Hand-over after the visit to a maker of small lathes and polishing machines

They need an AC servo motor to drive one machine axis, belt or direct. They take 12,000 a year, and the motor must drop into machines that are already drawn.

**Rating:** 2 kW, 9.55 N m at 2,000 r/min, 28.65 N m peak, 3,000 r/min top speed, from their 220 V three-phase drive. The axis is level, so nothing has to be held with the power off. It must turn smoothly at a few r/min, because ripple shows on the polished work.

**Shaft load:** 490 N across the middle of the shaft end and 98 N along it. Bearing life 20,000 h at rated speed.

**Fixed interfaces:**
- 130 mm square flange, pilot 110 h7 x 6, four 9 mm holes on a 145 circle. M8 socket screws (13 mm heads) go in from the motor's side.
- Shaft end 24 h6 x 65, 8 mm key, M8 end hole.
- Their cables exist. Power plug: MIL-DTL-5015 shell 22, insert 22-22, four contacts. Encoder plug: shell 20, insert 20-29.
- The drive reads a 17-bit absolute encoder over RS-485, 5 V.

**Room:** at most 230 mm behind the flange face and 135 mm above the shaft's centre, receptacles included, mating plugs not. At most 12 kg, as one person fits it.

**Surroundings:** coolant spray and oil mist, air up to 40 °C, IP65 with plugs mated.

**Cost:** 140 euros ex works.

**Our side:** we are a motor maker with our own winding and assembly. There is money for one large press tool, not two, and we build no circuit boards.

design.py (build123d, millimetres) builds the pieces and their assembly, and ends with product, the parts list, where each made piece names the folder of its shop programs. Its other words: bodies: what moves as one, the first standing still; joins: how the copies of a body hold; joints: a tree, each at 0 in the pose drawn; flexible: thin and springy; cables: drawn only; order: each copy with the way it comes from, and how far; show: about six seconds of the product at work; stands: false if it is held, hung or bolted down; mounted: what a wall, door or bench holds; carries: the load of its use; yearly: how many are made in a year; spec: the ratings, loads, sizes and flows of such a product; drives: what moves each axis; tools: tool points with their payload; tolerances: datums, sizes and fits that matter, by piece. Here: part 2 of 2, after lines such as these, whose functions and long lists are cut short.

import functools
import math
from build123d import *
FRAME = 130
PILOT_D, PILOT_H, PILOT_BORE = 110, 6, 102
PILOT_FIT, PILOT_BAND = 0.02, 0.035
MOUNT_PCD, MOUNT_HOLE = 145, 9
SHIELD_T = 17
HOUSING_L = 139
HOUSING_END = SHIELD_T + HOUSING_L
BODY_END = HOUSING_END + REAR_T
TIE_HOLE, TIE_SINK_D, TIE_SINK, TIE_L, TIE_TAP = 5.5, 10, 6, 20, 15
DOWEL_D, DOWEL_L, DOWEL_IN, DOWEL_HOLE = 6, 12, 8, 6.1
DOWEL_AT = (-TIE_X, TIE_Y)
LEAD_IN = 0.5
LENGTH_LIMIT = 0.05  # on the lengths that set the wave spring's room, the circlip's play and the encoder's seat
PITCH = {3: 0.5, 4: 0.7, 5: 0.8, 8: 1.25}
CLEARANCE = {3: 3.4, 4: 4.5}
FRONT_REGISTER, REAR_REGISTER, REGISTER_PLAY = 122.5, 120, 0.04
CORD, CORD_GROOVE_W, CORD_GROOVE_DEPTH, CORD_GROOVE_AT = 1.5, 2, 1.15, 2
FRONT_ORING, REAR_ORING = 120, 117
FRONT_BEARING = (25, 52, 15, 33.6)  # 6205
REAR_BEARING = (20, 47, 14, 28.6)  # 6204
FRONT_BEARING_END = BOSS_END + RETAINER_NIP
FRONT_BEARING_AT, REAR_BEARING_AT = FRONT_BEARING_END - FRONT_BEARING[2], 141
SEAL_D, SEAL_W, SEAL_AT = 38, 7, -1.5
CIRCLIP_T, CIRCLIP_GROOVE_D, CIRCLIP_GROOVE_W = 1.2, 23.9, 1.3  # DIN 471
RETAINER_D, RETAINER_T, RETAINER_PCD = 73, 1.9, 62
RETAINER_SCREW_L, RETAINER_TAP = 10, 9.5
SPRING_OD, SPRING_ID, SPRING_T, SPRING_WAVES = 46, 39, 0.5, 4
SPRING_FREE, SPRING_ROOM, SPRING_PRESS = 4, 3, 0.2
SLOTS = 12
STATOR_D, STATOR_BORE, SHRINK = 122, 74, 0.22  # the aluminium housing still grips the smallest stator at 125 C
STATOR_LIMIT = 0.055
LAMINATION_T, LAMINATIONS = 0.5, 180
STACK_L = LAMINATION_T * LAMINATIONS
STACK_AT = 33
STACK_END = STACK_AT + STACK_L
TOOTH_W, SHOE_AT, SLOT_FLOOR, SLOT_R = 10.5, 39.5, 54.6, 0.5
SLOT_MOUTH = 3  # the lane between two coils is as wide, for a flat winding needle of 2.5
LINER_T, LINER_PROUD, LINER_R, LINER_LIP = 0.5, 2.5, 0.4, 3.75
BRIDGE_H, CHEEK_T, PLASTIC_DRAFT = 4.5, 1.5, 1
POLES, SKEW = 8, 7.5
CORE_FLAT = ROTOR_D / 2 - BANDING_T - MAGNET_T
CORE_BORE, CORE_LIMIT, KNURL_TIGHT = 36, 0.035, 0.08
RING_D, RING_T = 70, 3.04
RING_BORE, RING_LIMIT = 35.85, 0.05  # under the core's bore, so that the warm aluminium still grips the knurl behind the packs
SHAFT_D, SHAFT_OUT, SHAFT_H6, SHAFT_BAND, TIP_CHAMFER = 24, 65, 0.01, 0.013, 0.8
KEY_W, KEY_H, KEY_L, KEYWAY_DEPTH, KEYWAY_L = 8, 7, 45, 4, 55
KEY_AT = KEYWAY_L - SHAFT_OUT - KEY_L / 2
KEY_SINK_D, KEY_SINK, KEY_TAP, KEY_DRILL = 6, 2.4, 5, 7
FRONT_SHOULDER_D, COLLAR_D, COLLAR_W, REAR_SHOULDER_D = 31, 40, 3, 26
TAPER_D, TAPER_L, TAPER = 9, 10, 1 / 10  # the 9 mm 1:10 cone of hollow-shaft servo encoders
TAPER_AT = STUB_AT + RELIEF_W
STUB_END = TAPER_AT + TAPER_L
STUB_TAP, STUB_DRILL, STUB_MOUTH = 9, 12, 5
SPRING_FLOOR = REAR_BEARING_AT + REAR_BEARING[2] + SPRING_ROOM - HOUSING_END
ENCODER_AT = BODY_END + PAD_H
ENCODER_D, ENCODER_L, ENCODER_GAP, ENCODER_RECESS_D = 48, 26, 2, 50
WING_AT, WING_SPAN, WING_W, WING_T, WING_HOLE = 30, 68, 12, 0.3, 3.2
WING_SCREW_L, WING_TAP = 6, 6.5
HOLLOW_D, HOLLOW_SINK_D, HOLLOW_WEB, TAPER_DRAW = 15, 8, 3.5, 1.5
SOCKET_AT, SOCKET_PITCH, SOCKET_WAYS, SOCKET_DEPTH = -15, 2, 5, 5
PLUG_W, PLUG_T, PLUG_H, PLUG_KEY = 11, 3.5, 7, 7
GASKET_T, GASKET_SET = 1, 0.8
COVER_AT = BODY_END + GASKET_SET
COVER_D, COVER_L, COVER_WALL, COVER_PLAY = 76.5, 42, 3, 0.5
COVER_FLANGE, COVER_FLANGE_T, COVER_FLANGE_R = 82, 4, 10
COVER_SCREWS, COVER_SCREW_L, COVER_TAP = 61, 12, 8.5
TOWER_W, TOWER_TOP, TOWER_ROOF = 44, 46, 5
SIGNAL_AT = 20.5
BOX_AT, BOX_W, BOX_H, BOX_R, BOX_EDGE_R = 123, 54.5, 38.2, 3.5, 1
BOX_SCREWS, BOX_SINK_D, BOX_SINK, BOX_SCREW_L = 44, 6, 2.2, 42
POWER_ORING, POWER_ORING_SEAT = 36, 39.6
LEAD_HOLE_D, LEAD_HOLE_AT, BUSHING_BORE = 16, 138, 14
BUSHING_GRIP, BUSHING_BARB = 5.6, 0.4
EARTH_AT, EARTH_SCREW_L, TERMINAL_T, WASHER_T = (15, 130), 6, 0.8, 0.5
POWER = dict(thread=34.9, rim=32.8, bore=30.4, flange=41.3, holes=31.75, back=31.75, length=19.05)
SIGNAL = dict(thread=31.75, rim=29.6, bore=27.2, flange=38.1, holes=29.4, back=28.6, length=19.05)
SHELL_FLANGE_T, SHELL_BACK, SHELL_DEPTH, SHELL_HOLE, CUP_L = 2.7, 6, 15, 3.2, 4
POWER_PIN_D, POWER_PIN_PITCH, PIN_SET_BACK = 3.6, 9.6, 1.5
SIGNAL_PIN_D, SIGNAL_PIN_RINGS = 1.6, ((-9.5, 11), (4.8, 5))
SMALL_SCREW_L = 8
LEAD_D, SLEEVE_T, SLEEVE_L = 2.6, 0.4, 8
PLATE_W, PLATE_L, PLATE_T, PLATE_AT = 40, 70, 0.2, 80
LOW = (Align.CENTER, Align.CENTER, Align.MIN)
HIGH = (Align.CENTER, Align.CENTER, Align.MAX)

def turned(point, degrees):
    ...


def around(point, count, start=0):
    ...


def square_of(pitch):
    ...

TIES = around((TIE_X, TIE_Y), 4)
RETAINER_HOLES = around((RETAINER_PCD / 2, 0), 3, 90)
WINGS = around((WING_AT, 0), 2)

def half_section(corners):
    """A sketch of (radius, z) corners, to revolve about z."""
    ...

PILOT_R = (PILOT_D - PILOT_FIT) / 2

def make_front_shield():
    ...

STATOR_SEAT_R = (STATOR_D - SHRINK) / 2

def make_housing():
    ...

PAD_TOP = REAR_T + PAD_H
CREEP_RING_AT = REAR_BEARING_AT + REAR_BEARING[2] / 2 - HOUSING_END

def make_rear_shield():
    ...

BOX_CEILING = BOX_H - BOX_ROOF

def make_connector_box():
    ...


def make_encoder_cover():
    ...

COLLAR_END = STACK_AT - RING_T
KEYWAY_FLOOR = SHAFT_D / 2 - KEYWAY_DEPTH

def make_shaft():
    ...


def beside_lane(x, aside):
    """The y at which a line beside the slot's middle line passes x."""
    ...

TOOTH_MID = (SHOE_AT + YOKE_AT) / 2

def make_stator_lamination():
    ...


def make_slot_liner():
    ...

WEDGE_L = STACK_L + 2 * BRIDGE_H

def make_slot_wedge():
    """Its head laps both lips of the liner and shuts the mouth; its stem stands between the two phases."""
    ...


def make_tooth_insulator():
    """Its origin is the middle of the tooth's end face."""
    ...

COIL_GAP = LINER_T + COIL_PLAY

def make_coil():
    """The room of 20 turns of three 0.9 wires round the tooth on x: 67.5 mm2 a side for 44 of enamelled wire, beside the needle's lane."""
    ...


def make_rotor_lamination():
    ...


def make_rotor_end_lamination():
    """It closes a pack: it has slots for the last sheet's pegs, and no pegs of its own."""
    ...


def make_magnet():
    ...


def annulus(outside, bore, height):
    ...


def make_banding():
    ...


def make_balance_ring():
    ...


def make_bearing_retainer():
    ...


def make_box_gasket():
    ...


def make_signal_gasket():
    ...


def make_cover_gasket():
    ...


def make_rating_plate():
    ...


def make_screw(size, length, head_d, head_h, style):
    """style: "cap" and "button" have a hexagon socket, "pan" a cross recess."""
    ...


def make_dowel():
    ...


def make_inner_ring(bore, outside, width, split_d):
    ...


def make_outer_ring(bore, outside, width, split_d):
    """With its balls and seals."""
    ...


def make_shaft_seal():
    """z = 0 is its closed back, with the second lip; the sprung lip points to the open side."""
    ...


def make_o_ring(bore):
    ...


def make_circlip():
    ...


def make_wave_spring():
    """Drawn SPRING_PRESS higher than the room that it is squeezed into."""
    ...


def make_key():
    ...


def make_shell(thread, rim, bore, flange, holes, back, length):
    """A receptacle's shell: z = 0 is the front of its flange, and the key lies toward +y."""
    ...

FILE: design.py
def make_insert(sizes, pins, pin_d):
    with BuildPart() as insert:
        Cylinder(sizes["bore"] / 2, sizes["length"] - SHELL_DEPTH, align=LOW)
        Cylinder(sizes["back"] / 2 - 1.5, SHELL_FLANGE_T + SHELL_BACK, align=HIGH)
        with Locations(pins):
            Hole(pin_d / 2 - 0.02)
    return insert.part


CUP_END = -SHELL_FLANGE_T - SHELL_BACK - CUP_L
POWER_PINS = [(-x, y) for x, y in square_of(POWER_PIN_PITCH)]  # pins 1 to 4 are the insert's contacts D, A, B, C
SIGNAL_PINS = [(0, 0), *[pin for radius, count in SIGNAL_PIN_RINGS for pin in around((0, radius), count)]]


def make_pin(sizes, d):
    """A contact with a round nose and a solder cup."""
    tip = sizes["length"] - PIN_SET_BACK
    with BuildPart() as pin:
        revolve(half_section([(0, tip), (d / 2, tip, 0.45 * d), (d / 2, CUP_END), (0.32 * d, CUP_END), (0.32 * d, CUP_END + 3), (0, CUP_END + 3)]), Axis.Z)
    return pin.part


def make_cup_sleeve():
    """Shrunk over a solder cup and its lead; z = 0 is the cup's mouth."""
    inside = [(POWER_PIN_D / 2 - 0.02, CUP_L), (POWER_PIN_D / 2 - 0.02, 0), (LEAD_D / 2 + 0.1, -1.5), (LEAD_D / 2 + 0.1, CUP_L - SLEEVE_L)]
    with BuildPart() as sleeve:
        revolve(half_section([*inside, *[(r + SLEEVE_T, z) for r, z in reversed(inside)]]), Axis.Z)
    return sleeve.part


def make_lead_bushing():
    """Four barbed fingers catch under the housing's wall."""
    bore, outer, tip = BUSHING_BORE / 2, LEAD_HOLE_D / 2 - 0.05, -BUSHING_GRIP - 1.6
    with BuildPart() as bushing:
        revolve(half_section([(bore, tip, 0.3), (outer - 0.3, tip), (outer + BUSHING_BARB, -BUSHING_GRIP), (outer, -BUSHING_GRIP), (outer, 0), (outer + 1, 0), (outer + 1, 1.2), (bore, 1.2, 0.8)]), Axis.Z)
        with Locations((0, 0, -0.5)), PolarLocations(outer, 4, 45):
            Box(4, 1, -tip, align=HIGH, mode=Mode.SUBTRACT)
    return bushing.part


def make_earth_washer():
    with BuildPart() as washer:
        add(annulus(8, 4.3, WASHER_T))
        with PolarLocations(4, 11):
            Box(2, 0.3, WASHER_T, align=LOW, mode=Mode.SUBTRACT)
    return washer.part


TERMINAL_L, BARREL_D = 15, 4


def make_earth_terminal():
    with BuildPart() as terminal:
        with BuildSketch():
            Circle(4)
            Rectangle(3, TERMINAL_L, align=(Align.CENTER, Align.MIN))
            Circle(4.3 / 2, mode=Mode.SUBTRACT)
        extrude(amount=TERMINAL_T)
        with BuildSketch(Plane.XZ.offset(-TERMINAL_L)):
            with Locations((0, BARREL_D / 2 + 0.1)):
                Circle(BARREL_D / 2)
                Circle(BARREL_D / 2 - 0.65, mode=Mode.SUBTRACT)
        extrude(amount=7)
    return terminal.part


SPLICE_D, SPLICE_L = 6, 12


def make_star_splice():
    with BuildPart() as splice:
        revolve(half_section([(SPLICE_D / 2 - 0.7, 0), (SPLICE_D / 2, 0), (SPLICE_D / 2, SPLICE_L, 2), (0, SPLICE_L), (0, 4), (SPLICE_D / 2 - 0.7, 4)]), Axis.Z)
    return splice.part


# Both parts of the encoder have their origin on the pad of the rear shield
ENCODER_END = ENCODER_GAP + ENCODER_L
HOLLOW_FLOOR = STUB_END + TAPER_DRAW - ENCODER_AT
SOCKET_PINS = [(k - (SOCKET_WAYS - 1) / 2) * SOCKET_PITCH for k in range(SOCKET_WAYS)]


def plug_outline(grow=0):
    with BuildSketch() as outline:
        Rectangle(PLUG_W + grow, PLUG_T + grow)
        with Locations((0, -PLUG_T / 2)):
            Rectangle(PLUG_KEY + grow, 1 + grow)
    return outline.sketch


def make_encoder_case():
    """With its spring plate and its keyed socket; bearings, disc and board lie inside."""
    with BuildPart() as case:
        with Locations((0, 0, ENCODER_GAP)):
            Cylinder(ENCODER_D / 2, ENCODER_L, align=LOW)
        fillet(case.edges().group_by(Axis.Z)[-1], 1)
        with BuildSketch():
            Circle(ENCODER_D / 2 - 2)
            RectangleRounded(WING_SPAN, WING_W, 4)
            with Locations(WINGS):
                Circle(WING_HOLE / 2, mode=Mode.SUBTRACT)
        extrude(amount=WING_T)
        Cylinder(HOLLOW_D, ENCODER_GAP, align=LOW)
        Hole(HOLLOW_D / 2 + 0.03)
        with BuildSketch(Plane.XY.offset(ENCODER_END)):
            with Locations((0, SOCKET_AT)):
                add(plug_outline())
        extrude(amount=-SOCKET_DEPTH, mode=Mode.SUBTRACT)
    return case.part


def make_encoder_hub():
    """The centre screw draws its hollow cone onto the shaft, and its floor stays clear of the shaft's end."""
    mouth, end, seat = TAPER_AT - ENCODER_AT, ENCODER_END - 1, HOLLOW_FLOOR + HOLLOW_WEB
    cone = lambda z: (TAPER_D - (z - mouth) * TAPER) / 2
    with BuildPart() as hub:
        revolve(half_section([(cone(mouth) + 0.3, mouth), (HOLLOW_D / 2, mouth), (HOLLOW_D / 2, end), (HOLLOW_SINK_D / 2, end), (HOLLOW_SINK_D / 2, seat), (CLEARANCE[4] / 2, seat),
                              (CLEARANCE[4] / 2, HOLLOW_FLOOR), (cone(HOLLOW_FLOOR), HOLLOW_FLOOR), (cone(mouth + 0.3), mouth + 0.3)]), Axis.Z)
    return hub.part


def make_encoder_plug():
    # Without its latch and crimp contacts
    with BuildPart() as plug:
        extrude(plug_outline(0.04), PLUG_H)
    return plug.part


def at(station, x=0, y=0, angle=0, way=1):
    """A place on the motor: its z runs rearward, or forward for way = -1."""
    axis = Location(Plane((0, 0, FRAME / 2), x_dir=(-1, 0, 0), z_dir=(0, 1, 0)))
    return axis * Location((0, 0, station), (0, 0, angle)) * Location((x, y, 0), (0 if way > 0 else 180, 0, 0))


def on_top(station, height, x=0, y=0, way=1):
    """An upright place, height above the axis."""
    return Location((x, station + y, FRAME / 2 + height), (0 if way > 0 else 180, 0, 0))


TEETH = [360 * k / SLOTS for k in range(SLOTS)]
ROWS = [(STACK_AT + STACK_L / 4, -SKEW / 2), (STACK_END - STACK_L / 4, SKEW / 2)]
BOX_BASE = FRAME / 2 + GASKET_SET
POWER_FACE = BOX_BASE + BOX_CEILING
SIGNAL_STATION = COVER_AT + SIGNAL_AT
SIGNAL_FACE = TOWER_TOP + GASKET_SET + SHELL_FLANGE_T
SQUEEZE = (GASKET_T - GASKET_SET) / 2
CORD_AT = CORD_GROOVE_AT + CORD_GROOVE_W / 2
PLUG_AT = ENCODER_AT + ENCODER_END - SOCKET_DEPTH
PACK = LAMINATIONS // 2
LINK_AT, LINK_RADII, LEAD_RADIUS = STACK_END + 13.5, (42.5, 45.5, 48.5), 50
SPLICE_AT, SPLICE_ANGLE = STACK_END + 16, 44
EARTH_PLACE = on_top(EARTH_AT[1], FRAME / 2 + WASHER_T, -EARTH_AT[0]) * Rotation(0, 0, 180)
ROTOR_PACKS = [[at(STACK_AT + k * LAMINATION_T, angle=ROWS[0][1]) for k in range(PACK)],
               [at(STACK_END - k * LAMINATION_T, angle=ROWS[1][1] + 180, way=-1) for k in range(PACK)]]  # the rear pack is turned over

if __name__ == "__main__":
    stator_lamination, rotor_lamination, magnet = make_stator_lamination(), make_rotor_lamination(), make_magnet()
    insulator, liner, wedge, coil = make_tooth_insulator(), make_slot_liner(), make_slot_wedge(), make_coil()
    end_lamination, balance_ring, dowel = make_rotor_end_lamination(), make_balance_ring(), make_dowel()
    shield_screw = make_screw(5, TIE_L, 8.5, 5, "cap")
    retainer_screw = make_screw(4, RETAINER_SCREW_L, 7.6, 2.2, "button")
    cover_screw = make_screw(4, COVER_SCREW_L, 7, 4, "cap")
    box_screw = make_screw(3, BOX_SCREW_L, 5.6, 2.4, "pan")
    small_screw = make_screw(3, SMALL_SCREW_L, 5.6, 2.4, "pan")
    wing_screw = make_screw(3, WING_SCREW_L, 5.6, 2.4, "pan")
    power_pin, signal_pin, cup_sleeve = make_pin(POWER, POWER_PIN_D), make_pin(SIGNAL, SIGNAL_PIN_D), make_cup_sleeve()
    assembly = Compound(children=[
        at(SHIELD_T) * make_housing(),  # Housing-1
        at(0) * make_front_shield(),  # Front shield-1
        at(HOUSING_END) * make_rear_shield(),  # Rear shield-1
        *[at(TIE_SINK, x, y, way=-1) * shield_screw for x, y in TIES],  # Shield screw
        *[at(BODY_END, x, y) * shield_screw for x, y in TIES],  # Shield screw
        at(SHIELD_T + DOWEL_IN - DOWEL_L, *DOWEL_AT) * dowel,  # Dowel-1
        at(HOUSING_END - DOWEL_IN, *DOWEL_AT) * dowel,  # Dowel-2
        at(SHIELD_T + CORD_AT) * make_o_ring(FRONT_ORING),  # Front sealing ring-1
        at(HOUSING_END - CORD_AT) * make_o_ring(REAR_ORING),  # Rear sealing ring-1
        *[at(STACK_AT + k * LAMINATION_T) * stator_lamination for k in range(LAMINATIONS)],  # Stator lamination
        *[at(STACK_AT, TOOTH_MID, 0, angle, -1) * insulator for angle in TEETH],  # Tooth insulator
        *[at(STACK_END, TOOTH_MID, 0, angle) * insulator for angle in TEETH],  # Tooth insulator
        *[at(STACK_AT - LINER_PROUD, angle=angle) * liner for angle in TEETH],  # Slot liner
        *[at(STACK_AT + STACK_L / 2, angle=angle) * coil for angle in TEETH],  # Coil
        *[at(STACK_AT - BRIDGE_H, angle=angle) * wedge for angle in TEETH],  # Slot wedge
        at(SPLICE_AT, LINK_RADII[1], 0, SPLICE_ANGLE) * Rotation(-90, 0, 0) * make_star_splice(),  # Star splice-1
        at(0) * make_shaft(),  # Shaft-1
        at(KEY_AT, 0, -KEYWAY_FLOOR) * make_key(),  # Key-1
        on_top(KEY_AT, KEY_SINK - KEYWAY_FLOOR - KEY_H, way=-1) * small_screw,  # Key screw-1
        *[place * rotor_lamination for pack in ROTOR_PACKS for place in pack[:-1]],  # Rotor lamination
        *[pack[-1] * end_lamination for pack in ROTOR_PACKS],  # Rotor end lamination
        *[at(station, CORE_FLAT, 0, skew + 360 * k / POLES) * magnet for station, skew in ROWS for k in range(POLES)],  # Magnet
        at(STACK_AT) * make_banding(),  # Banding-1
        *[at(station) * balance_ring for station in (COLLAR_END, STACK_END)],  # Balance ring
        at(FRONT_BEARING_AT) * make_inner_ring(*FRONT_BEARING),  # Front bearing inner-1
        at(FRONT_BEARING_AT) * make_outer_ring(*FRONT_BEARING),  # Front bearing outer-1
        at(REAR_BEARING_AT) * make_inner_ring(*REAR_BEARING),  # Rear bearing inner-1
        at(REAR_BEARING_AT) * make_outer_ring(*REAR_BEARING),  # Rear bearing outer-1
        at(FRONT_BEARING_END) * make_bearing_retainer(),  # Bearing retainer-1
        *[at(FRONT_BEARING_END + RETAINER_T, x, y) * retainer_screw for x, y in RETAINER_HOLES],  # Retainer screw
        at(FRONT_BEARING_AT - CIRCLIP_T) * make_circlip(),  # Circlip-1
        at(SEAL_AT + SEAL_W, way=-1) * make_shaft_seal(),  # Shaft seal-1
        at(REAR_BEARING_AT + REAR_BEARING[2] - SPRING_PRESS / 2) * make_wave_spring(),  # Wave spring-1
        at(HOUSING_END + CREEP_RING_AT) * make_o_ring(REAR_BEARING[1]),  # Anti-creep ring-1
        on_top(BOX_AT, FRAME / 2 - SQUEEZE) * make_box_gasket(),  # Box gasket-1
        on_top(BOX_AT, BOX_BASE) * make_connector_box(),  # Connector box-1
        *[on_top(BOX_AT, BOX_BASE + BOX_H - BOX_SINK, x, y) * box_screw for x, y in square_of(BOX_SCREWS)],  # Box screw
        on_top(BOX_AT, POWER_FACE + CORD_GROOVE_DEPTH / 2) * make_o_ring(POWER_ORING),  # Power sealing ring-1
        on_top(BOX_AT, POWER_FACE) * make_shell(**POWER),  # Power receptacle shell-1
        on_top(BOX_AT, POWER_FACE) * make_insert(POWER, POWER_PINS, POWER_PIN_D),  # Power receptacle insert-1
        *[on_top(BOX_AT, POWER_FACE, x, y) * power_pin for x, y in POWER_PINS],  # Power pin
        *[on_top(BOX_AT, POWER_FACE + CUP_END, x, y) * cup_sleeve for x, y in POWER_PINS],  # Cup sleeve
        on_top(LEAD_HOLE_AT, FRAME / 2) * make_lead_bushing(),  # Lead bushing-1
        on_top(EARTH_AT[1], FRAME / 2, -EARTH_AT[0]) * make_earth_washer(),  # Earth washer-1
        EARTH_PLACE * make_earth_terminal(),  # Earth terminal-1
        on_top(EARTH_AT[1], FRAME / 2 + WASHER_T + TERMINAL_T, -EARTH_AT[0]) * make_screw(4, EARTH_SCREW_L, 8, 3.1, "pan"),  # Earth screw-1
        at(ENCODER_AT) * make_encoder_case(),  # Encoder case-1
        at(ENCODER_AT) * make_encoder_hub(),  # Encoder hub-1
        at(ENCODER_AT + HOLLOW_FLOOR + HOLLOW_WEB) * cover_screw,  # Hub screw-1
        *[at(ENCODER_AT + WING_T, x, y) * wing_screw for x, y in WINGS],  # Encoder screw
        at(PLUG_AT, 0, SOCKET_AT) * make_encoder_plug(),  # Encoder plug-1
        at(BODY_END - SQUEEZE) * make_cover_gasket(),  # Cover gasket-1
        at(COVER_AT) * make_encoder_cover(),  # Encoder cover-1
        *[at(COVER_AT + COVER_FLANGE_T, x, y) * cover_screw for x, y in square_of(COVER_SCREWS)],  # Cover screw
        on_top(SIGNAL_STATION, TOWER_TOP - SQUEEZE) * make_signal_gasket(),  # Signal gasket-1
        on_top(SIGNAL_STATION, SIGNAL_FACE) * make_shell(**SIGNAL),  # Signal receptacle shell-1
        on_top(SIGNAL_STATION, SIGNAL_FACE) * make_insert(SIGNAL, SIGNAL_PINS, SIGNAL_PIN_D),  # Signal receptacle insert-1
        *[on_top(SIGNAL_STATION, SIGNAL_FACE, x, y) * signal_pin for x, y in SIGNAL_PINS],  # Signal pin
        *[on_top(SIGNAL_STATION, SIGNAL_FACE, x, y) * small_screw for x, y in square_of(SIGNAL["holes"])],  # Receptacle screw
        Location((FRAME / 2, PLATE_AT, FRAME / 2), (0, 90, 0)) * make_rating_plate(),  # Rating plate-1
    ])


def copies(name, first, last=None):
    return [f"{name}-{k}" for k in (range(1, first + 1) if last is None else range(first, last + 1))]


def made(name, material, finish, **more):
    return {name: {"folder": name.lower().replace(" ", "_"), "material": material, "finish": finish, **more}}


def put(what, way, travel, **more):
    return {"put": [what] if isinstance(what, str) else what, "from": way, "travel": travel, **more}


def in_place(what, how):
    return {"put": [what], "in_place": how}


def wire(d, colour, *points):
    return {"d": d, "finish": f"{colour} plastic", "through": [["frame", list(point), list(Vector(way).normalized())] for point, way in points]}


def round_axis(radius, angle, station, climb=0, sense=1):
    """A point behind the winding, and the way round the axis there."""
    (x, y), (u, v) = turned((radius, 0), angle), turned((0, sense), angle)
    return (-x, station, FRAME / 2 + y), (-u, climb, v)


def end_turn(radius):
    """The station of a coil's rear surface."""
    return STACK_END + BRIDGE_H + beside_lane(radius, SLOT_MOUTH / 2) - TOOTH_W / 2 - COIL_GAP


def cup(core, below=0):
    """The mouth of the solder cup that takes a core, or a point below it."""
    x, y = POWER_PINS[POWER_CORES.index(core)]
    return (x, BOX_AT + y, FRAME / 2 + POWER_FACE + CUP_END - below), ABOVE


def coil_link(phase, k):
    """From the finish of one coil to the start of the next of its phase, three teeth on."""
    radius, angle = LINK_RADII[phase], TEETH[2 + phase] + 90 * k
    low = end_turn(radius) + 0.8
    return wire(2, PHASE_COLOURS[phase], round_axis(radius, angle + 3, low, 0.3), *[round_axis(radius, angle + step, LINK_AT) for step in (22, 45, 68)], round_axis(radius, angle + 86, low, -0.3))


def star_tail(phase):
    radius, angle = LINK_RADII[phase], TEETH[2 + phase] - 90
    between = [round_axis(radius, step, SPLICE_AT - 1) for step in range(round(angle) + 26, SPLICE_ANGLE - 15, 24)]
    return wire(2, PHASE_COLOURS[phase], round_axis(radius, angle + 1, end_turn(radius) + 0.8, 0.4), *between, round_axis(LINK_RADII[1] + 1.1 * (phase - 1), SPLICE_ANGLE + 2, SPLICE_AT + 0.9 * (-1) ** (phase + 1)))


def power_lead(core, colour, start):
    """From its start along its way, and straight up through the sleeve into its solder cup."""
    sleeve = cup(core, SLEEVE_L - CUP_L)
    points = [Vector(start[0]), *[Vector(x, BOX_AT + y, FRAME + z) for x, y, z in LEAD_WAYS[core]], Vector(sleeve[0])]
    between = [(point, (point - before).normalized() + (after - point).normalized()) for before, point, after in zip(points, points[1:], points[2:])]
    return wire(LEAD_D, colour, start, *between, sleeve, cup(core))


def phase_lead(phase):
    """From the first coil of a phase, through the bushing and round the box."""
    side = phase - 1
    start = round_axis(LEAD_RADIUS, 90 + 28 * side, end_turn(LEAD_RADIUS) + 1.1, 0.4, -side)
    if not side:
        start = (0, end_turn(LEAD_RADIUS - 3) + 1.2, FRAME / 2 + LEAD_RADIUS - 3), (0, 0.5, 1)
    return power_lead("UVW"[phase], PHASE_COLOURS[phase], start)


def earth_lead():
    barrel = (EARTH_PLACE * Location((0, TERMINAL_L - 1, BARREL_D / 2 + 0.1))).position
    return power_lead("earth", "#7fb020", (barrel, FRONT))


def encoder_lead(k, pin, colour):
    """Up the encoder's back and forward over its top, so that the cover comes off far enough to pull the plug."""
    x, y = SIGNAL_PINS[pin - 1]
    back, cups = PLUG_AT + PLUG_H, SIGNAL_FACE + CUP_END
    over = cups - 2 * LOOP_R
    loop = [(SOCKET_PINS[k], back, SOCKET_AT, REAR), (SOCKET_PINS[k], back + LOOP_R, SOCKET_AT + LOOP_R, ABOVE), (x, back + LOOP_R, over - LOOP_R, ABOVE), (x, back, over, FRONT),
            (x, SIGNAL_STATION + y + LOOP_R, over, FRONT), (x, SIGNAL_STATION + y, over + LOOP_R, ABOVE), (x, SIGNAL_STATION + y, cups, ABOVE)]
    return wire(0.9, colour, *[((across, station, FRAME / 2 + height), way) for across, station, height, way in loop])


POWER_CORES = ("earth", "U", "V", "W")  # on Power pin-1 to Power pin-4
SIGNAL_CORES = {11: "grey", 12: "#5a2d91", 2: "blue", 3: "black", 4: "red"}  # by Signal pin: shield, data -, data +, 0 V, 5 V

# Service loops, from the middle of the box's seat: they let the box lie beside it, open side up, for soldering
LEAD_WAYS = {
    "U": [(-11, 16, -16), (-4, 18, -8), (-4.5, 17.5, 2.5), (-8, 14, 8), (-17, 3, 11.5), (-16, -6.5, 9), (-8, -10.5, 5.5), (0.5, -7, 5), (5, 1.5, 10.5)],
    "V": [(-1, 14, -10), (-1.5, 14, 5.5), (7.5, 13.5, 11.5), (20, 9.5, 6.5), (22, 1.5, 2.5), (17.5, -5.5, 2), (9.5, -8, 6.5)],
    "W": [(9, 14, -13.5), (4, 16.5, -3), (5, 18.5, 4.5), (9.5, 17.5, 10.5), (18.5, 7.5, 16.5), (17, -8, 11), (12, -12, 8.5), (4, -11.5, 7.5), (-3, -7, 11.5)],
    "earth": [(-9, -17, 2.5), (0, -18, 2), (7, -11.5, 2), (8, -3.5, 3), (5, 2, 5), (-1, 5, 10)],
}
LOOP_R = 3.5

FRONT, REAR, ABOVE, BELOW = [0, -1, 0], [0, 1, 0], [0, 0, 1], [0, 0, -1]
BLACK = "#232323 paint"
PHASE_COLOURS = ("red", "white", "blue")
STATOR_PACK = copies("Stator lamination", LAMINATIONS)
FRONT_PACK = [*copies("Rotor lamination", PACK - 1), "Rotor end lamination-1"]
REAR_PACK = [*copies("Rotor lamination", PACK, 2 * PACK - 2), "Rotor end lamination-2"]
MAGNETS = copies("Magnet", 2 * POLES)
POWER_RECEPTACLE = ["Power receptacle shell-1", "Power receptacle insert-1", *copies("Power pin", len(POWER_PINS))]
SIGNAL_RECEPTACLE = ["Signal receptacle shell-1", "Signal receptacle insert-1", *copies("Signal pin", len(SIGNAL_PINS))]
POWER_NAME = "circular receptacle MS3102A22-22P, conductive black shell, 4 pins 500 V 46 A"
SIGNAL_NAME = "circular receptacle MS3102A20-29P, conductive black shell, 17 pins 13 A"
ENCODER_NAME = "absolute encoder 48 mm, 17 bit, RS-485, 5 V 0.1 A, to 115 C, with its own bearings, hollow 9 mm 1:10 cone, spring plate and stored zero"


def sealing_screw(length):
    return {"bought": f"sealing screw M3 x {length}, pan head, cross recess, captive O-ring under the head", "material": "steel", "finish": "blackened steel",
            "threads": [{"male": True, "d": 3, "pitch": PITCH[3], "from": [0, 0, 0], "to": [0, 0, -length]}]}


def toleranced(d, z, size):
    """The band of a piece's round face of diameter d, at the level z."""
    return {"features": [{"at": [d / 2, 0, z], "size": size}]}


def lengths(*faces, features=()):
    """The band of plane faces along the axis, each given by a point (radius, z) on it."""
    return {"features": [*features, *[{"at": [0, *point], "place": LENGTH_LIMIT} for point in faces]]}


product = {
    "name": "AC servo motor, 130 mm frame, 2 kW",
    "yearly": 12000,
    "pieces": {
        **made("Housing", "aluminium 6063-T6", BLACK),
        **made("Front shield", "aluminium A380", "aluminium", inside=BLACK),  # black paint on every face but the turned ones
        **made("Rear shield", "aluminium A380", BLACK),
        **made("Connector box", "aluminium A380", BLACK, set=True),
        **made("Encoder cover", "aluminium A380", BLACK),
        **made("Shaft", "steel C45", "steel"),
        **made("Stator lamination", "electrical steel M400-50A", "steel"),
        **made("Rotor lamination", "electrical steel M400-50A", "steel"),
        **made("Rotor end lamination", "electrical steel M400-50A", "steel"),
        **made("Tooth insulator", "PBT-GF30 V0", "#e6dcc0 plastic"),
        **made("Slot liner", "PET", "white plastic"),  # aramid-faced polyester film (NMN), class F
        **made("Slot wedge", "PET", "#d8c89a plastic"),  # a glass-polyester profile, class F
        **made("Balance ring", "aluminium 5052-H32", "aluminium"),
        **made("Bearing retainer", "steel DC01", "zinc steel"),
        **made("Box gasket", "rubber NBR", "black rubber"),
        **made("Signal gasket", "rubber NBR", "black rubber"),
        **made("Cover gasket", "rubber NBR", "black rubber"),
        **made("Rating plate", "PET", "#c8c8c8 plastic"),
        "Coil": {"bought": "enamelled copper winding wire 0.9 mm, class 180, 3 x 5 m", "material": "copper", "finish": "copper", "grams": 85},
        "Magnet": {"bought": "NdFeB N38SH motor magnet segment 21.5 x 7 x 44.8, nickel plated", "finish": "nickel", "grams": 46},
        "Banding": {"bought": "glass-fibre banding tape, resin impregnated, class H", "finish": "#c9c08a plastic", "grams": 18},
        "Front bearing inner": {"bought": "BEARING 6205"},  # both bearings are sealed and greased for life
        "Front bearing outer": {"bought": "BEARING 6205"},
        "Rear bearing inner": {"bought": "BEARING 6204"},
        "Rear bearing outer": {"bought": "BEARING 6204"},
        "Shaft seal": {"bought": "radial shaft seal DIN 3760 AS 25 x 38 x 7 FKM", "material": "rubber FKM", "finish": "#4a2618 rubber", "grams": 7},  # sprung lip outward, grease between the lips
        "Front sealing ring": {"bought": f"ORING {FRONT_ORING}x{CORD}"},
        "Rear sealing ring": {"bought": f"ORING {REAR_ORING}x{CORD}"},
        "Power sealing ring": {"bought": f"ORING {POWER_ORING}x{CORD}"},
        "Anti-creep ring": {"bought": f"ORING {REAR_BEARING[1]}x{CORD}"},
        "Wave spring": {"bought": f"wave spring washer {SPRING_OD} x {SPRING_ID} x {SPRING_T} for a 6204, {SPRING_WAVES} waves, free height {SPRING_FREE}, 150 N at {SPRING_ROOM}", "material": "spring steel", "finish": "blackened steel", "flexible": True, "grams": 2},
        "Circlip": {"bought": "circlip DIN 471 25 x 1.2", "material": "spring steel", "finish": "blackened steel", "flexible": True, "grams": 2},
        "Key": {"bought": f"parallel key DIN 6885 C {KEY_W} x {KEY_H} x {KEY_L}", "material": "steel C45", "finish": "steel", "grams": 19},
        "Key screw": {"bought": f"ISO7045 M3x{SMALL_SCREW_L}"},
        "Dowel": {"bought": f"ISO2338 {DOWEL_D}x{DOWEL_L}"},
        "Shield screw": {"bought": f"ISO4762 M5x{TIE_L}", "finish": "blackened steel"},
        "Retainer screw": {"bought": f"ISO7380 M4x{RETAINER_SCREW_L}"},
        "Cover screw": {"bought": f"ISO4762 M4x{COVER_SCREW_L}", "finish": "blackened steel"},
        "Hub screw": {"bought": f"ISO4762 M4x{COVER_SCREW_L}"},
        "Box screw": sealing_screw(BOX_SCREW_L),
        "Receptacle screw": sealing_screw(SMALL_SCREW_L),
        "Encoder screw": {"bought": f"ISO7045 M3x{WING_SCREW_L}"},
        "Earth screw": {"bought": f"ISO7045 M4x{EARTH_SCREW_L}"},
        "Power receptacle shell": {"bought": POWER_NAME, "material": "aluminium", "finish": "#2b2c2e paint", "grams": 26},
        "Power receptacle insert": {"bought": POWER_NAME, "finish": "#1c2740 plastic", "grams": 14},
        "Power pin": {"bought": POWER_NAME, "material": "brass", "finish": "nickel", "grams": 2},
        "Signal receptacle shell": {"bought": SIGNAL_NAME, "material": "aluminium", "finish": "#2b2c2e paint", "grams": 20},
        "Signal receptacle insert": {"bought": SIGNAL_NAME, "finish": "#1c2740 plastic", "grams": 8},
        "Signal pin": {"bought": SIGNAL_NAME, "material": "brass", "finish": "nickel", "grams": 0.5},
        "Cup sleeve": {"bought": "heat-shrink sleeve 4.8 / 2.4 x 8, polyolefin, 600 V, 135 C", "material": "HDPE", "finish": "black plastic", "grams": 0.05},
        "Earth washer": {"bought": "serrated lock washer DIN 6798 A 4.3", "material": "spring steel", "finish": "zinc steel", "grams": 0.15},
        "Lead bushing": {"bought": "nylon snap bushing for a 16 mm hole in a 5.5 mm wall", "material": "PA6", "finish": "black plastic", "grams": 0.6},
        "Earth terminal": {"bought": "ring terminal DIN 46234 4-2.5", "material": "copper", "finish": "tin", "grams": 0.9},
        "Star splice": {"bought": "insulated closed-end crimp splice, 6 mm2", "material": "copper", "finish": "white plastic", "grams": 1},
        "Encoder case": {"bought": ENCODER_NAME, "material": "aluminium", "finish": "aluminium", "grams": 70},
        "Encoder hub": {"bought": ENCODER_NAME, "material": "steel", "finish": "steel", "grams": 25},
        "Encoder plug": {"bought": "keyed crimp plug, 2 mm pitch, 5 ways 2 A, to 125 C", "material": "PA6", "finish": "white plastic", "grams": 0.3},
    },
    "bodies": {
        "frame": ["Housing-1"],
        "rotor": ["Shaft-1", "Key-1", "Key screw-1", *FRONT_PACK, *REAR_PACK, *MAGNETS, "Banding-1", *copies("Balance ring", 2), "Front bearing inner-1", "Rear bearing inner-1", "Circlip-1", "Encoder hub-1", "Hub screw-1"],
    },

    "joins": [
        *[[a, b, "weld"] for a, b in zip(STATOR_PACK, STATOR_PACK[1:])],  # six laser seams, in the grooves along the whole pack
        *[[lamination, "Housing-1", "press"] for lamination in STATOR_PACK],  # shrunk in, with the housing at 180 C
        *[[f"Coil-{k + 1}", f"Tooth insulator-{k + 1 + end}", "tie"] for k in range(SLOTS) for end in (0, SLOTS)],  # wound over both
        *[[f"Slot liner-{k + 1}", f"Coil-{k + 1}", "glue"] for k in range(SLOTS)],  # the varnish bonds the whole winding to liners and teeth
        *[[f"Slot wedge-{k + 1}", f"Slot liner-{k + 1}", "glue"] for k in range(SLOTS)],  # by the same varnish
        *[[a, b, "press"] for pack in (FRONT_PACK, REAR_PACK) for a, b in zip(pack, pack[1:])],  # peg in pit, and in the end sheet's slots, in the die
        *[[piece, "Shaft-1", "press"] for piece in (*FRONT_PACK, *REAR_PACK, *copies("Balance ring", 2), "Front bearing inner-1", "Rear bearing inner-1")],
        *[[magnet, (FRONT_PACK, REAR_PACK)[k // POLES][PACK // 2], "glue"] for k, magnet in enumerate(MAGNETS)],  # each lies glued on all laminations of its row
        *[["Banding-1", magnet, "glue"] for magnet in MAGNETS],  # by its own resin
        *[[piece, "Housing-1", "press"] for piece in ("Dowel-1", "Dowel-2")],
        ["Lead bushing-1", "Housing-1", "snap"],
        ["Shaft seal-1", "Front shield-1", "press"],
        ["Circlip-1", "Shaft-1", "snap"],
        ["Encoder plug-1", "Encoder case-1", "press"],  # pushed in by hand and held by its latch
        ["Connector box-1", "Power receptacle shell-1", "stake"],  # four studs, spin-riveted over the flange
        *[[f"Cup sleeve-{k}", f"Power pin-{k}", "press"] for k in range(1, len(POWER_PINS) + 1)],  # shrunk on
        *[[pin, unit[1], "press"] for unit in (POWER_RECEPTACLE, SIGNAL_RECEPTACLE) for pin in unit[2:]],  # as sold
        ["Rating plate-1", "Housing-1", "glue"],
    ],
    "tolerances": {
        "Housing": lengths(((FRONT_REGISTER + FRAME) / 4, 0), **toleranced(2 * STATOR_SEAT_R, HOUSING_L / 2, "JS7")),
        "Front shield": toleranced(2 * PILOT_R, -PILOT_H / 2, [PILOT_FIT - PILOT_BAND, PILOT_FIT]),
        "Rear shield": lengths((SPRING_ID / 2, SPRING_FLOOR), (WING_AT, PAD_TOP)),
        "Shaft": lengths(((CIRCLIP_GROOVE_D + FRONT_BEARING[0]) / 4, FRONT_BEARING_AT - CIRCLIP_GROOVE_W), (FRONT_SHOULDER_D / 2 - 1, FRONT_BEARING_END),
                         (REAR_SHOULDER_D / 2 - 1, REAR_BEARING_AT), (STUB_MOUTH / 2 + LEAD_IN, STUB_END),
                         **toleranced(SHAFT_D - SHAFT_H6, -SHAFT_OUT / 2, [SHAFT_H6 - SHAFT_BAND, SHAFT_H6])),
        "Stator lamination": toleranced(STATOR_D, LAMINATION_T / 2, [-STATOR_LIMIT, STATOR_LIMIT]),
        **{sheet: toleranced(CORE_BORE, LAMINATION_T / 2, [-CORE_LIMIT, CORE_LIMIT]) for sheet in ("Rotor lamination", "Rotor end lamination")},
        "Balance ring": toleranced(RING_BORE, RING_T / 2, [-RING_LIMIT, RING_LIMIT]),
    },
    "joints": [{"name": "shaft", "type": "hinge", "on": "frame", "moves": "rotor", "at": [0, 0, FRAME / 2], "axis": FRONT}],
    "drives": [{"joint": "shaft", "by": ["Coil-1", "Magnet-1"], "rated": 9.55, "peak": 28.65, "speed": 18000, "brake": False}],  # all twelve coils and sixteen magnets drive it
    "tools": [{"on": "Shaft-1", "at": [0, -SHAFT_OUT / 2, FRAME / 2], "payload_kg": 50}],  # 490 N across the shaft, as from a belt
    # Every screw in metal gets medium thread-locker, but the earth screw, which has its serrated washer.
    "order": [
        {"group": "stator", "steps": [
            {"put": STATOR_PACK[:1]},
            *[put(lamination, REAR, 5) for lamination in STATOR_PACK[1:]],
            put(copies("Slot liner", SLOTS), REAR, STACK_L + 10),
            put(copies("Tooth insulator", SLOTS), FRONT, 10),
            put(copies("Tooth insulator", SLOTS + 1, 2 * SLOTS), REAR, 10),
            *[in_place(coil, "wound") for coil in copies("Coil", SLOTS)],
            put(copies("Slot wedge", SLOTS), REAR, WEDGE_L + 10)]},  # then the coils are linked, the leads joined, and all is tested at 1.5 kV and varnished
        # Both packs leave the die interlocked
        {"group": "front pack", "steps": [{"put": FRONT_PACK[:1]}, *[put(lamination, REAR, 2) for lamination in FRONT_PACK[1:]]]},
        {"group": "rear pack", "steps": [{"put": REAR_PACK[:1]}, *[put(lamination, FRONT, 2) for lamination in REAR_PACK[1:]]]},
        {"group": "rotor", "steps": [
            {"put": ["Shaft-1"]},
            *[put(piece, REAR, STUB_END - COLLAR_END + 5) for piece in ("Balance ring-1", "@front pack", "@rear pack")],
            *[put(magnet, [-x, 0, y], 10) for magnet, (x, y) in zip(MAGNETS, [way for _, skew in ROWS for way in around((1, 0), POLES, skew)])],
            put("Balance ring-2", REAR, STUB_END - STACK_END + 5),
            in_place("Banding-1", "wound"),
            put(["Rear bearing inner-1", "Rear bearing outer-1"], REAR, STUB_END - REAR_BEARING_AT + 5)]},
        {"group": "front end", "steps": [
            {"put": ["Front shield-1"]},
            put(["Front bearing inner-1", "Front bearing outer-1"], REAR, 20),
            put("Bearing retainer-1", REAR, 10),
            put(copies("Retainer screw", 3), REAR, 15),
            in_place("Front sealing ring-1", "opened"),  # stretched over the spigot
            put("@rotor", REAR, SHAFT_OUT + STACK_AT),
            put("Circlip-1", FRONT, SHAFT_OUT + 15),
            put("Shaft seal-1", FRONT, SHAFT_OUT + 10),
            put("Key-1", BELOW, 10),
            put("Key screw-1", BELOW, 15)]},
        {"group": "rear end", "steps": [
            {"put": ["Rear shield-1"]},
            put("Wave spring-1", FRONT, 25),
            put("Anti-creep ring-1", FRONT, 15),
            in_place("Rear sealing ring-1", "opened")]},  # stretched over the spigot
        {"group": "box", "steps": [
            {"put": ["Connector box-1"]},
            put("Power sealing ring-1", BELOW, BOX_H + 5),
            put(POWER_RECEPTACLE, BELOW, BOX_H + POWER["length"] + 5),
            put(copies("Cup sleeve", len(POWER_PINS)), BELOW, BOX_H)]},  # once the four leads are soldered in, with the box lying beside its seat
        {"group": "cover", "steps": [
            {"put": ["Encoder cover-1"]},
            put("Signal gasket-1", ABOVE, 10),
            put(SIGNAL_RECEPTACLE, ABOVE, 20),
            put(copies("Receptacle screw", 4), ABOVE, 25)]},
        {"put": ["Housing-1"]},
        put("@stator", FRONT, HOUSING_L),
        put("Star splice-1", REAR, 25),  # crimped on the three tails and laced to the end turns
        put("Dowel-1", FRONT, DOWEL_L),
        put("Dowel-2", REAR, DOWEL_L),
        put("Lead bushing-1", ABOVE, 10),
        put("@front end", FRONT, STUB_END),
        put(copies("Shield screw", 4), FRONT, 35),
        put("@rear end", REAR, 40),
        put(copies("Shield screw", 5, 8), REAR, 25),
        put("Earth washer-1", ABOVE, 10),
        put("Earth terminal-1", ABOVE, 10),
        put("Earth screw-1", ABOVE, 10),
        put("Box gasket-1", ABOVE, 10),
        put("@box", ABOVE, 15),
        put(copies("Box screw", 4), ABOVE, BOX_SCREW_L + 25),
        put(["Encoder case-1", "Encoder hub-1"], REAR, 20),
        put("Hub screw-1", REAR, 35),
        put(copies("Encoder screw", 2), REAR, 40),
        # Phasing, also after any change of encoder: 5 A of direct current from U to V and W pulls a pole under phase U,
        # and that angle is written into the encoder as its zero. The cone may therefore sit at any angle.
        put("Encoder plug-1", REAR, 10),
        put("Cover gasket-1", REAR, 40),
        put("@cover", REAR, 40),
        put(copies("Cover screw", 4), REAR, COVER_L + 10),
        put("Rating plate-1", [1, 0, 0], 5),
    ],
    # Rail 220 V three-phase from the drive in its cabinet, 11 A rated, 33 A peak: power pins 2, 3, 4 (contacts A, B, C) and 2.5 mm2 leads to phases U, V, W, four coils each, in star.
    # The drive has the fuses, the current limit and the winding's overload cut-out.
    # Earth: power pin 1 (contact D) to the ring terminal on the housing. The box stands on four bare feet in bare seats of the housing, and the power shell is riveted to its bare ceiling.
    # Joint faces, screw seats and threads are masked bare, which bonds the shields, the cover and the signal shell.
    # Rail 5 V, 0.1 A from the drive's encoder port to the encoder's plug: signal pin 4 is 5 V, 3 is 0 V, 2 data +, 12 data -, 11 the shield.
    # No brake and no fan. The stop button acts on the drive's torque-off input.
    "cables": [
        *[phase_lead(phase) for phase in range(3)],
        earth_lead(),
        *[coil_link(phase, k) for phase in range(3) for k in range(3)],
        *[star_tail(phase) for phase in range(3)],
        *[encoder_lead(k, pin, colour) for k, (pin, colour) in enumerate(SIGNAL_CORES.items())],
    ],
    "show": [{"move": {"shaft": 180}, "seconds": 1}, {"move": {"shaft": 90}, "seconds": 0.7}, {"move": {"shaft": 1170}, "seconds": 2.3}, {"move": {"shaft": 0}, "seconds": 2}],
    "stands": False,
    "mounted": ["Front shield-1"],
    "carries": [{"on": ["Shaft-1"], "newtons": 490}, {"on": ["Shaft-1"], "newtons": 98, "way": REAR}],
    "spec": {
        "grams": 10000,
        "volts": 220, "watts": 2000, "ip": 65,  # watts at the shaft; sealed with both plugs mated
        "mates": [["Front shield-1", f"PCD {MOUNT_PCD}"], ["Shaft-1", "M8"]],
        "loads": [{"on": "Shaft-1", "newtons": 490, "way": BELOW, "at": [0, -SHAFT_OUT / 2, FRAME / 2]}, {"joint": "shaft", "newton_metres": 28.65}],
    },
}
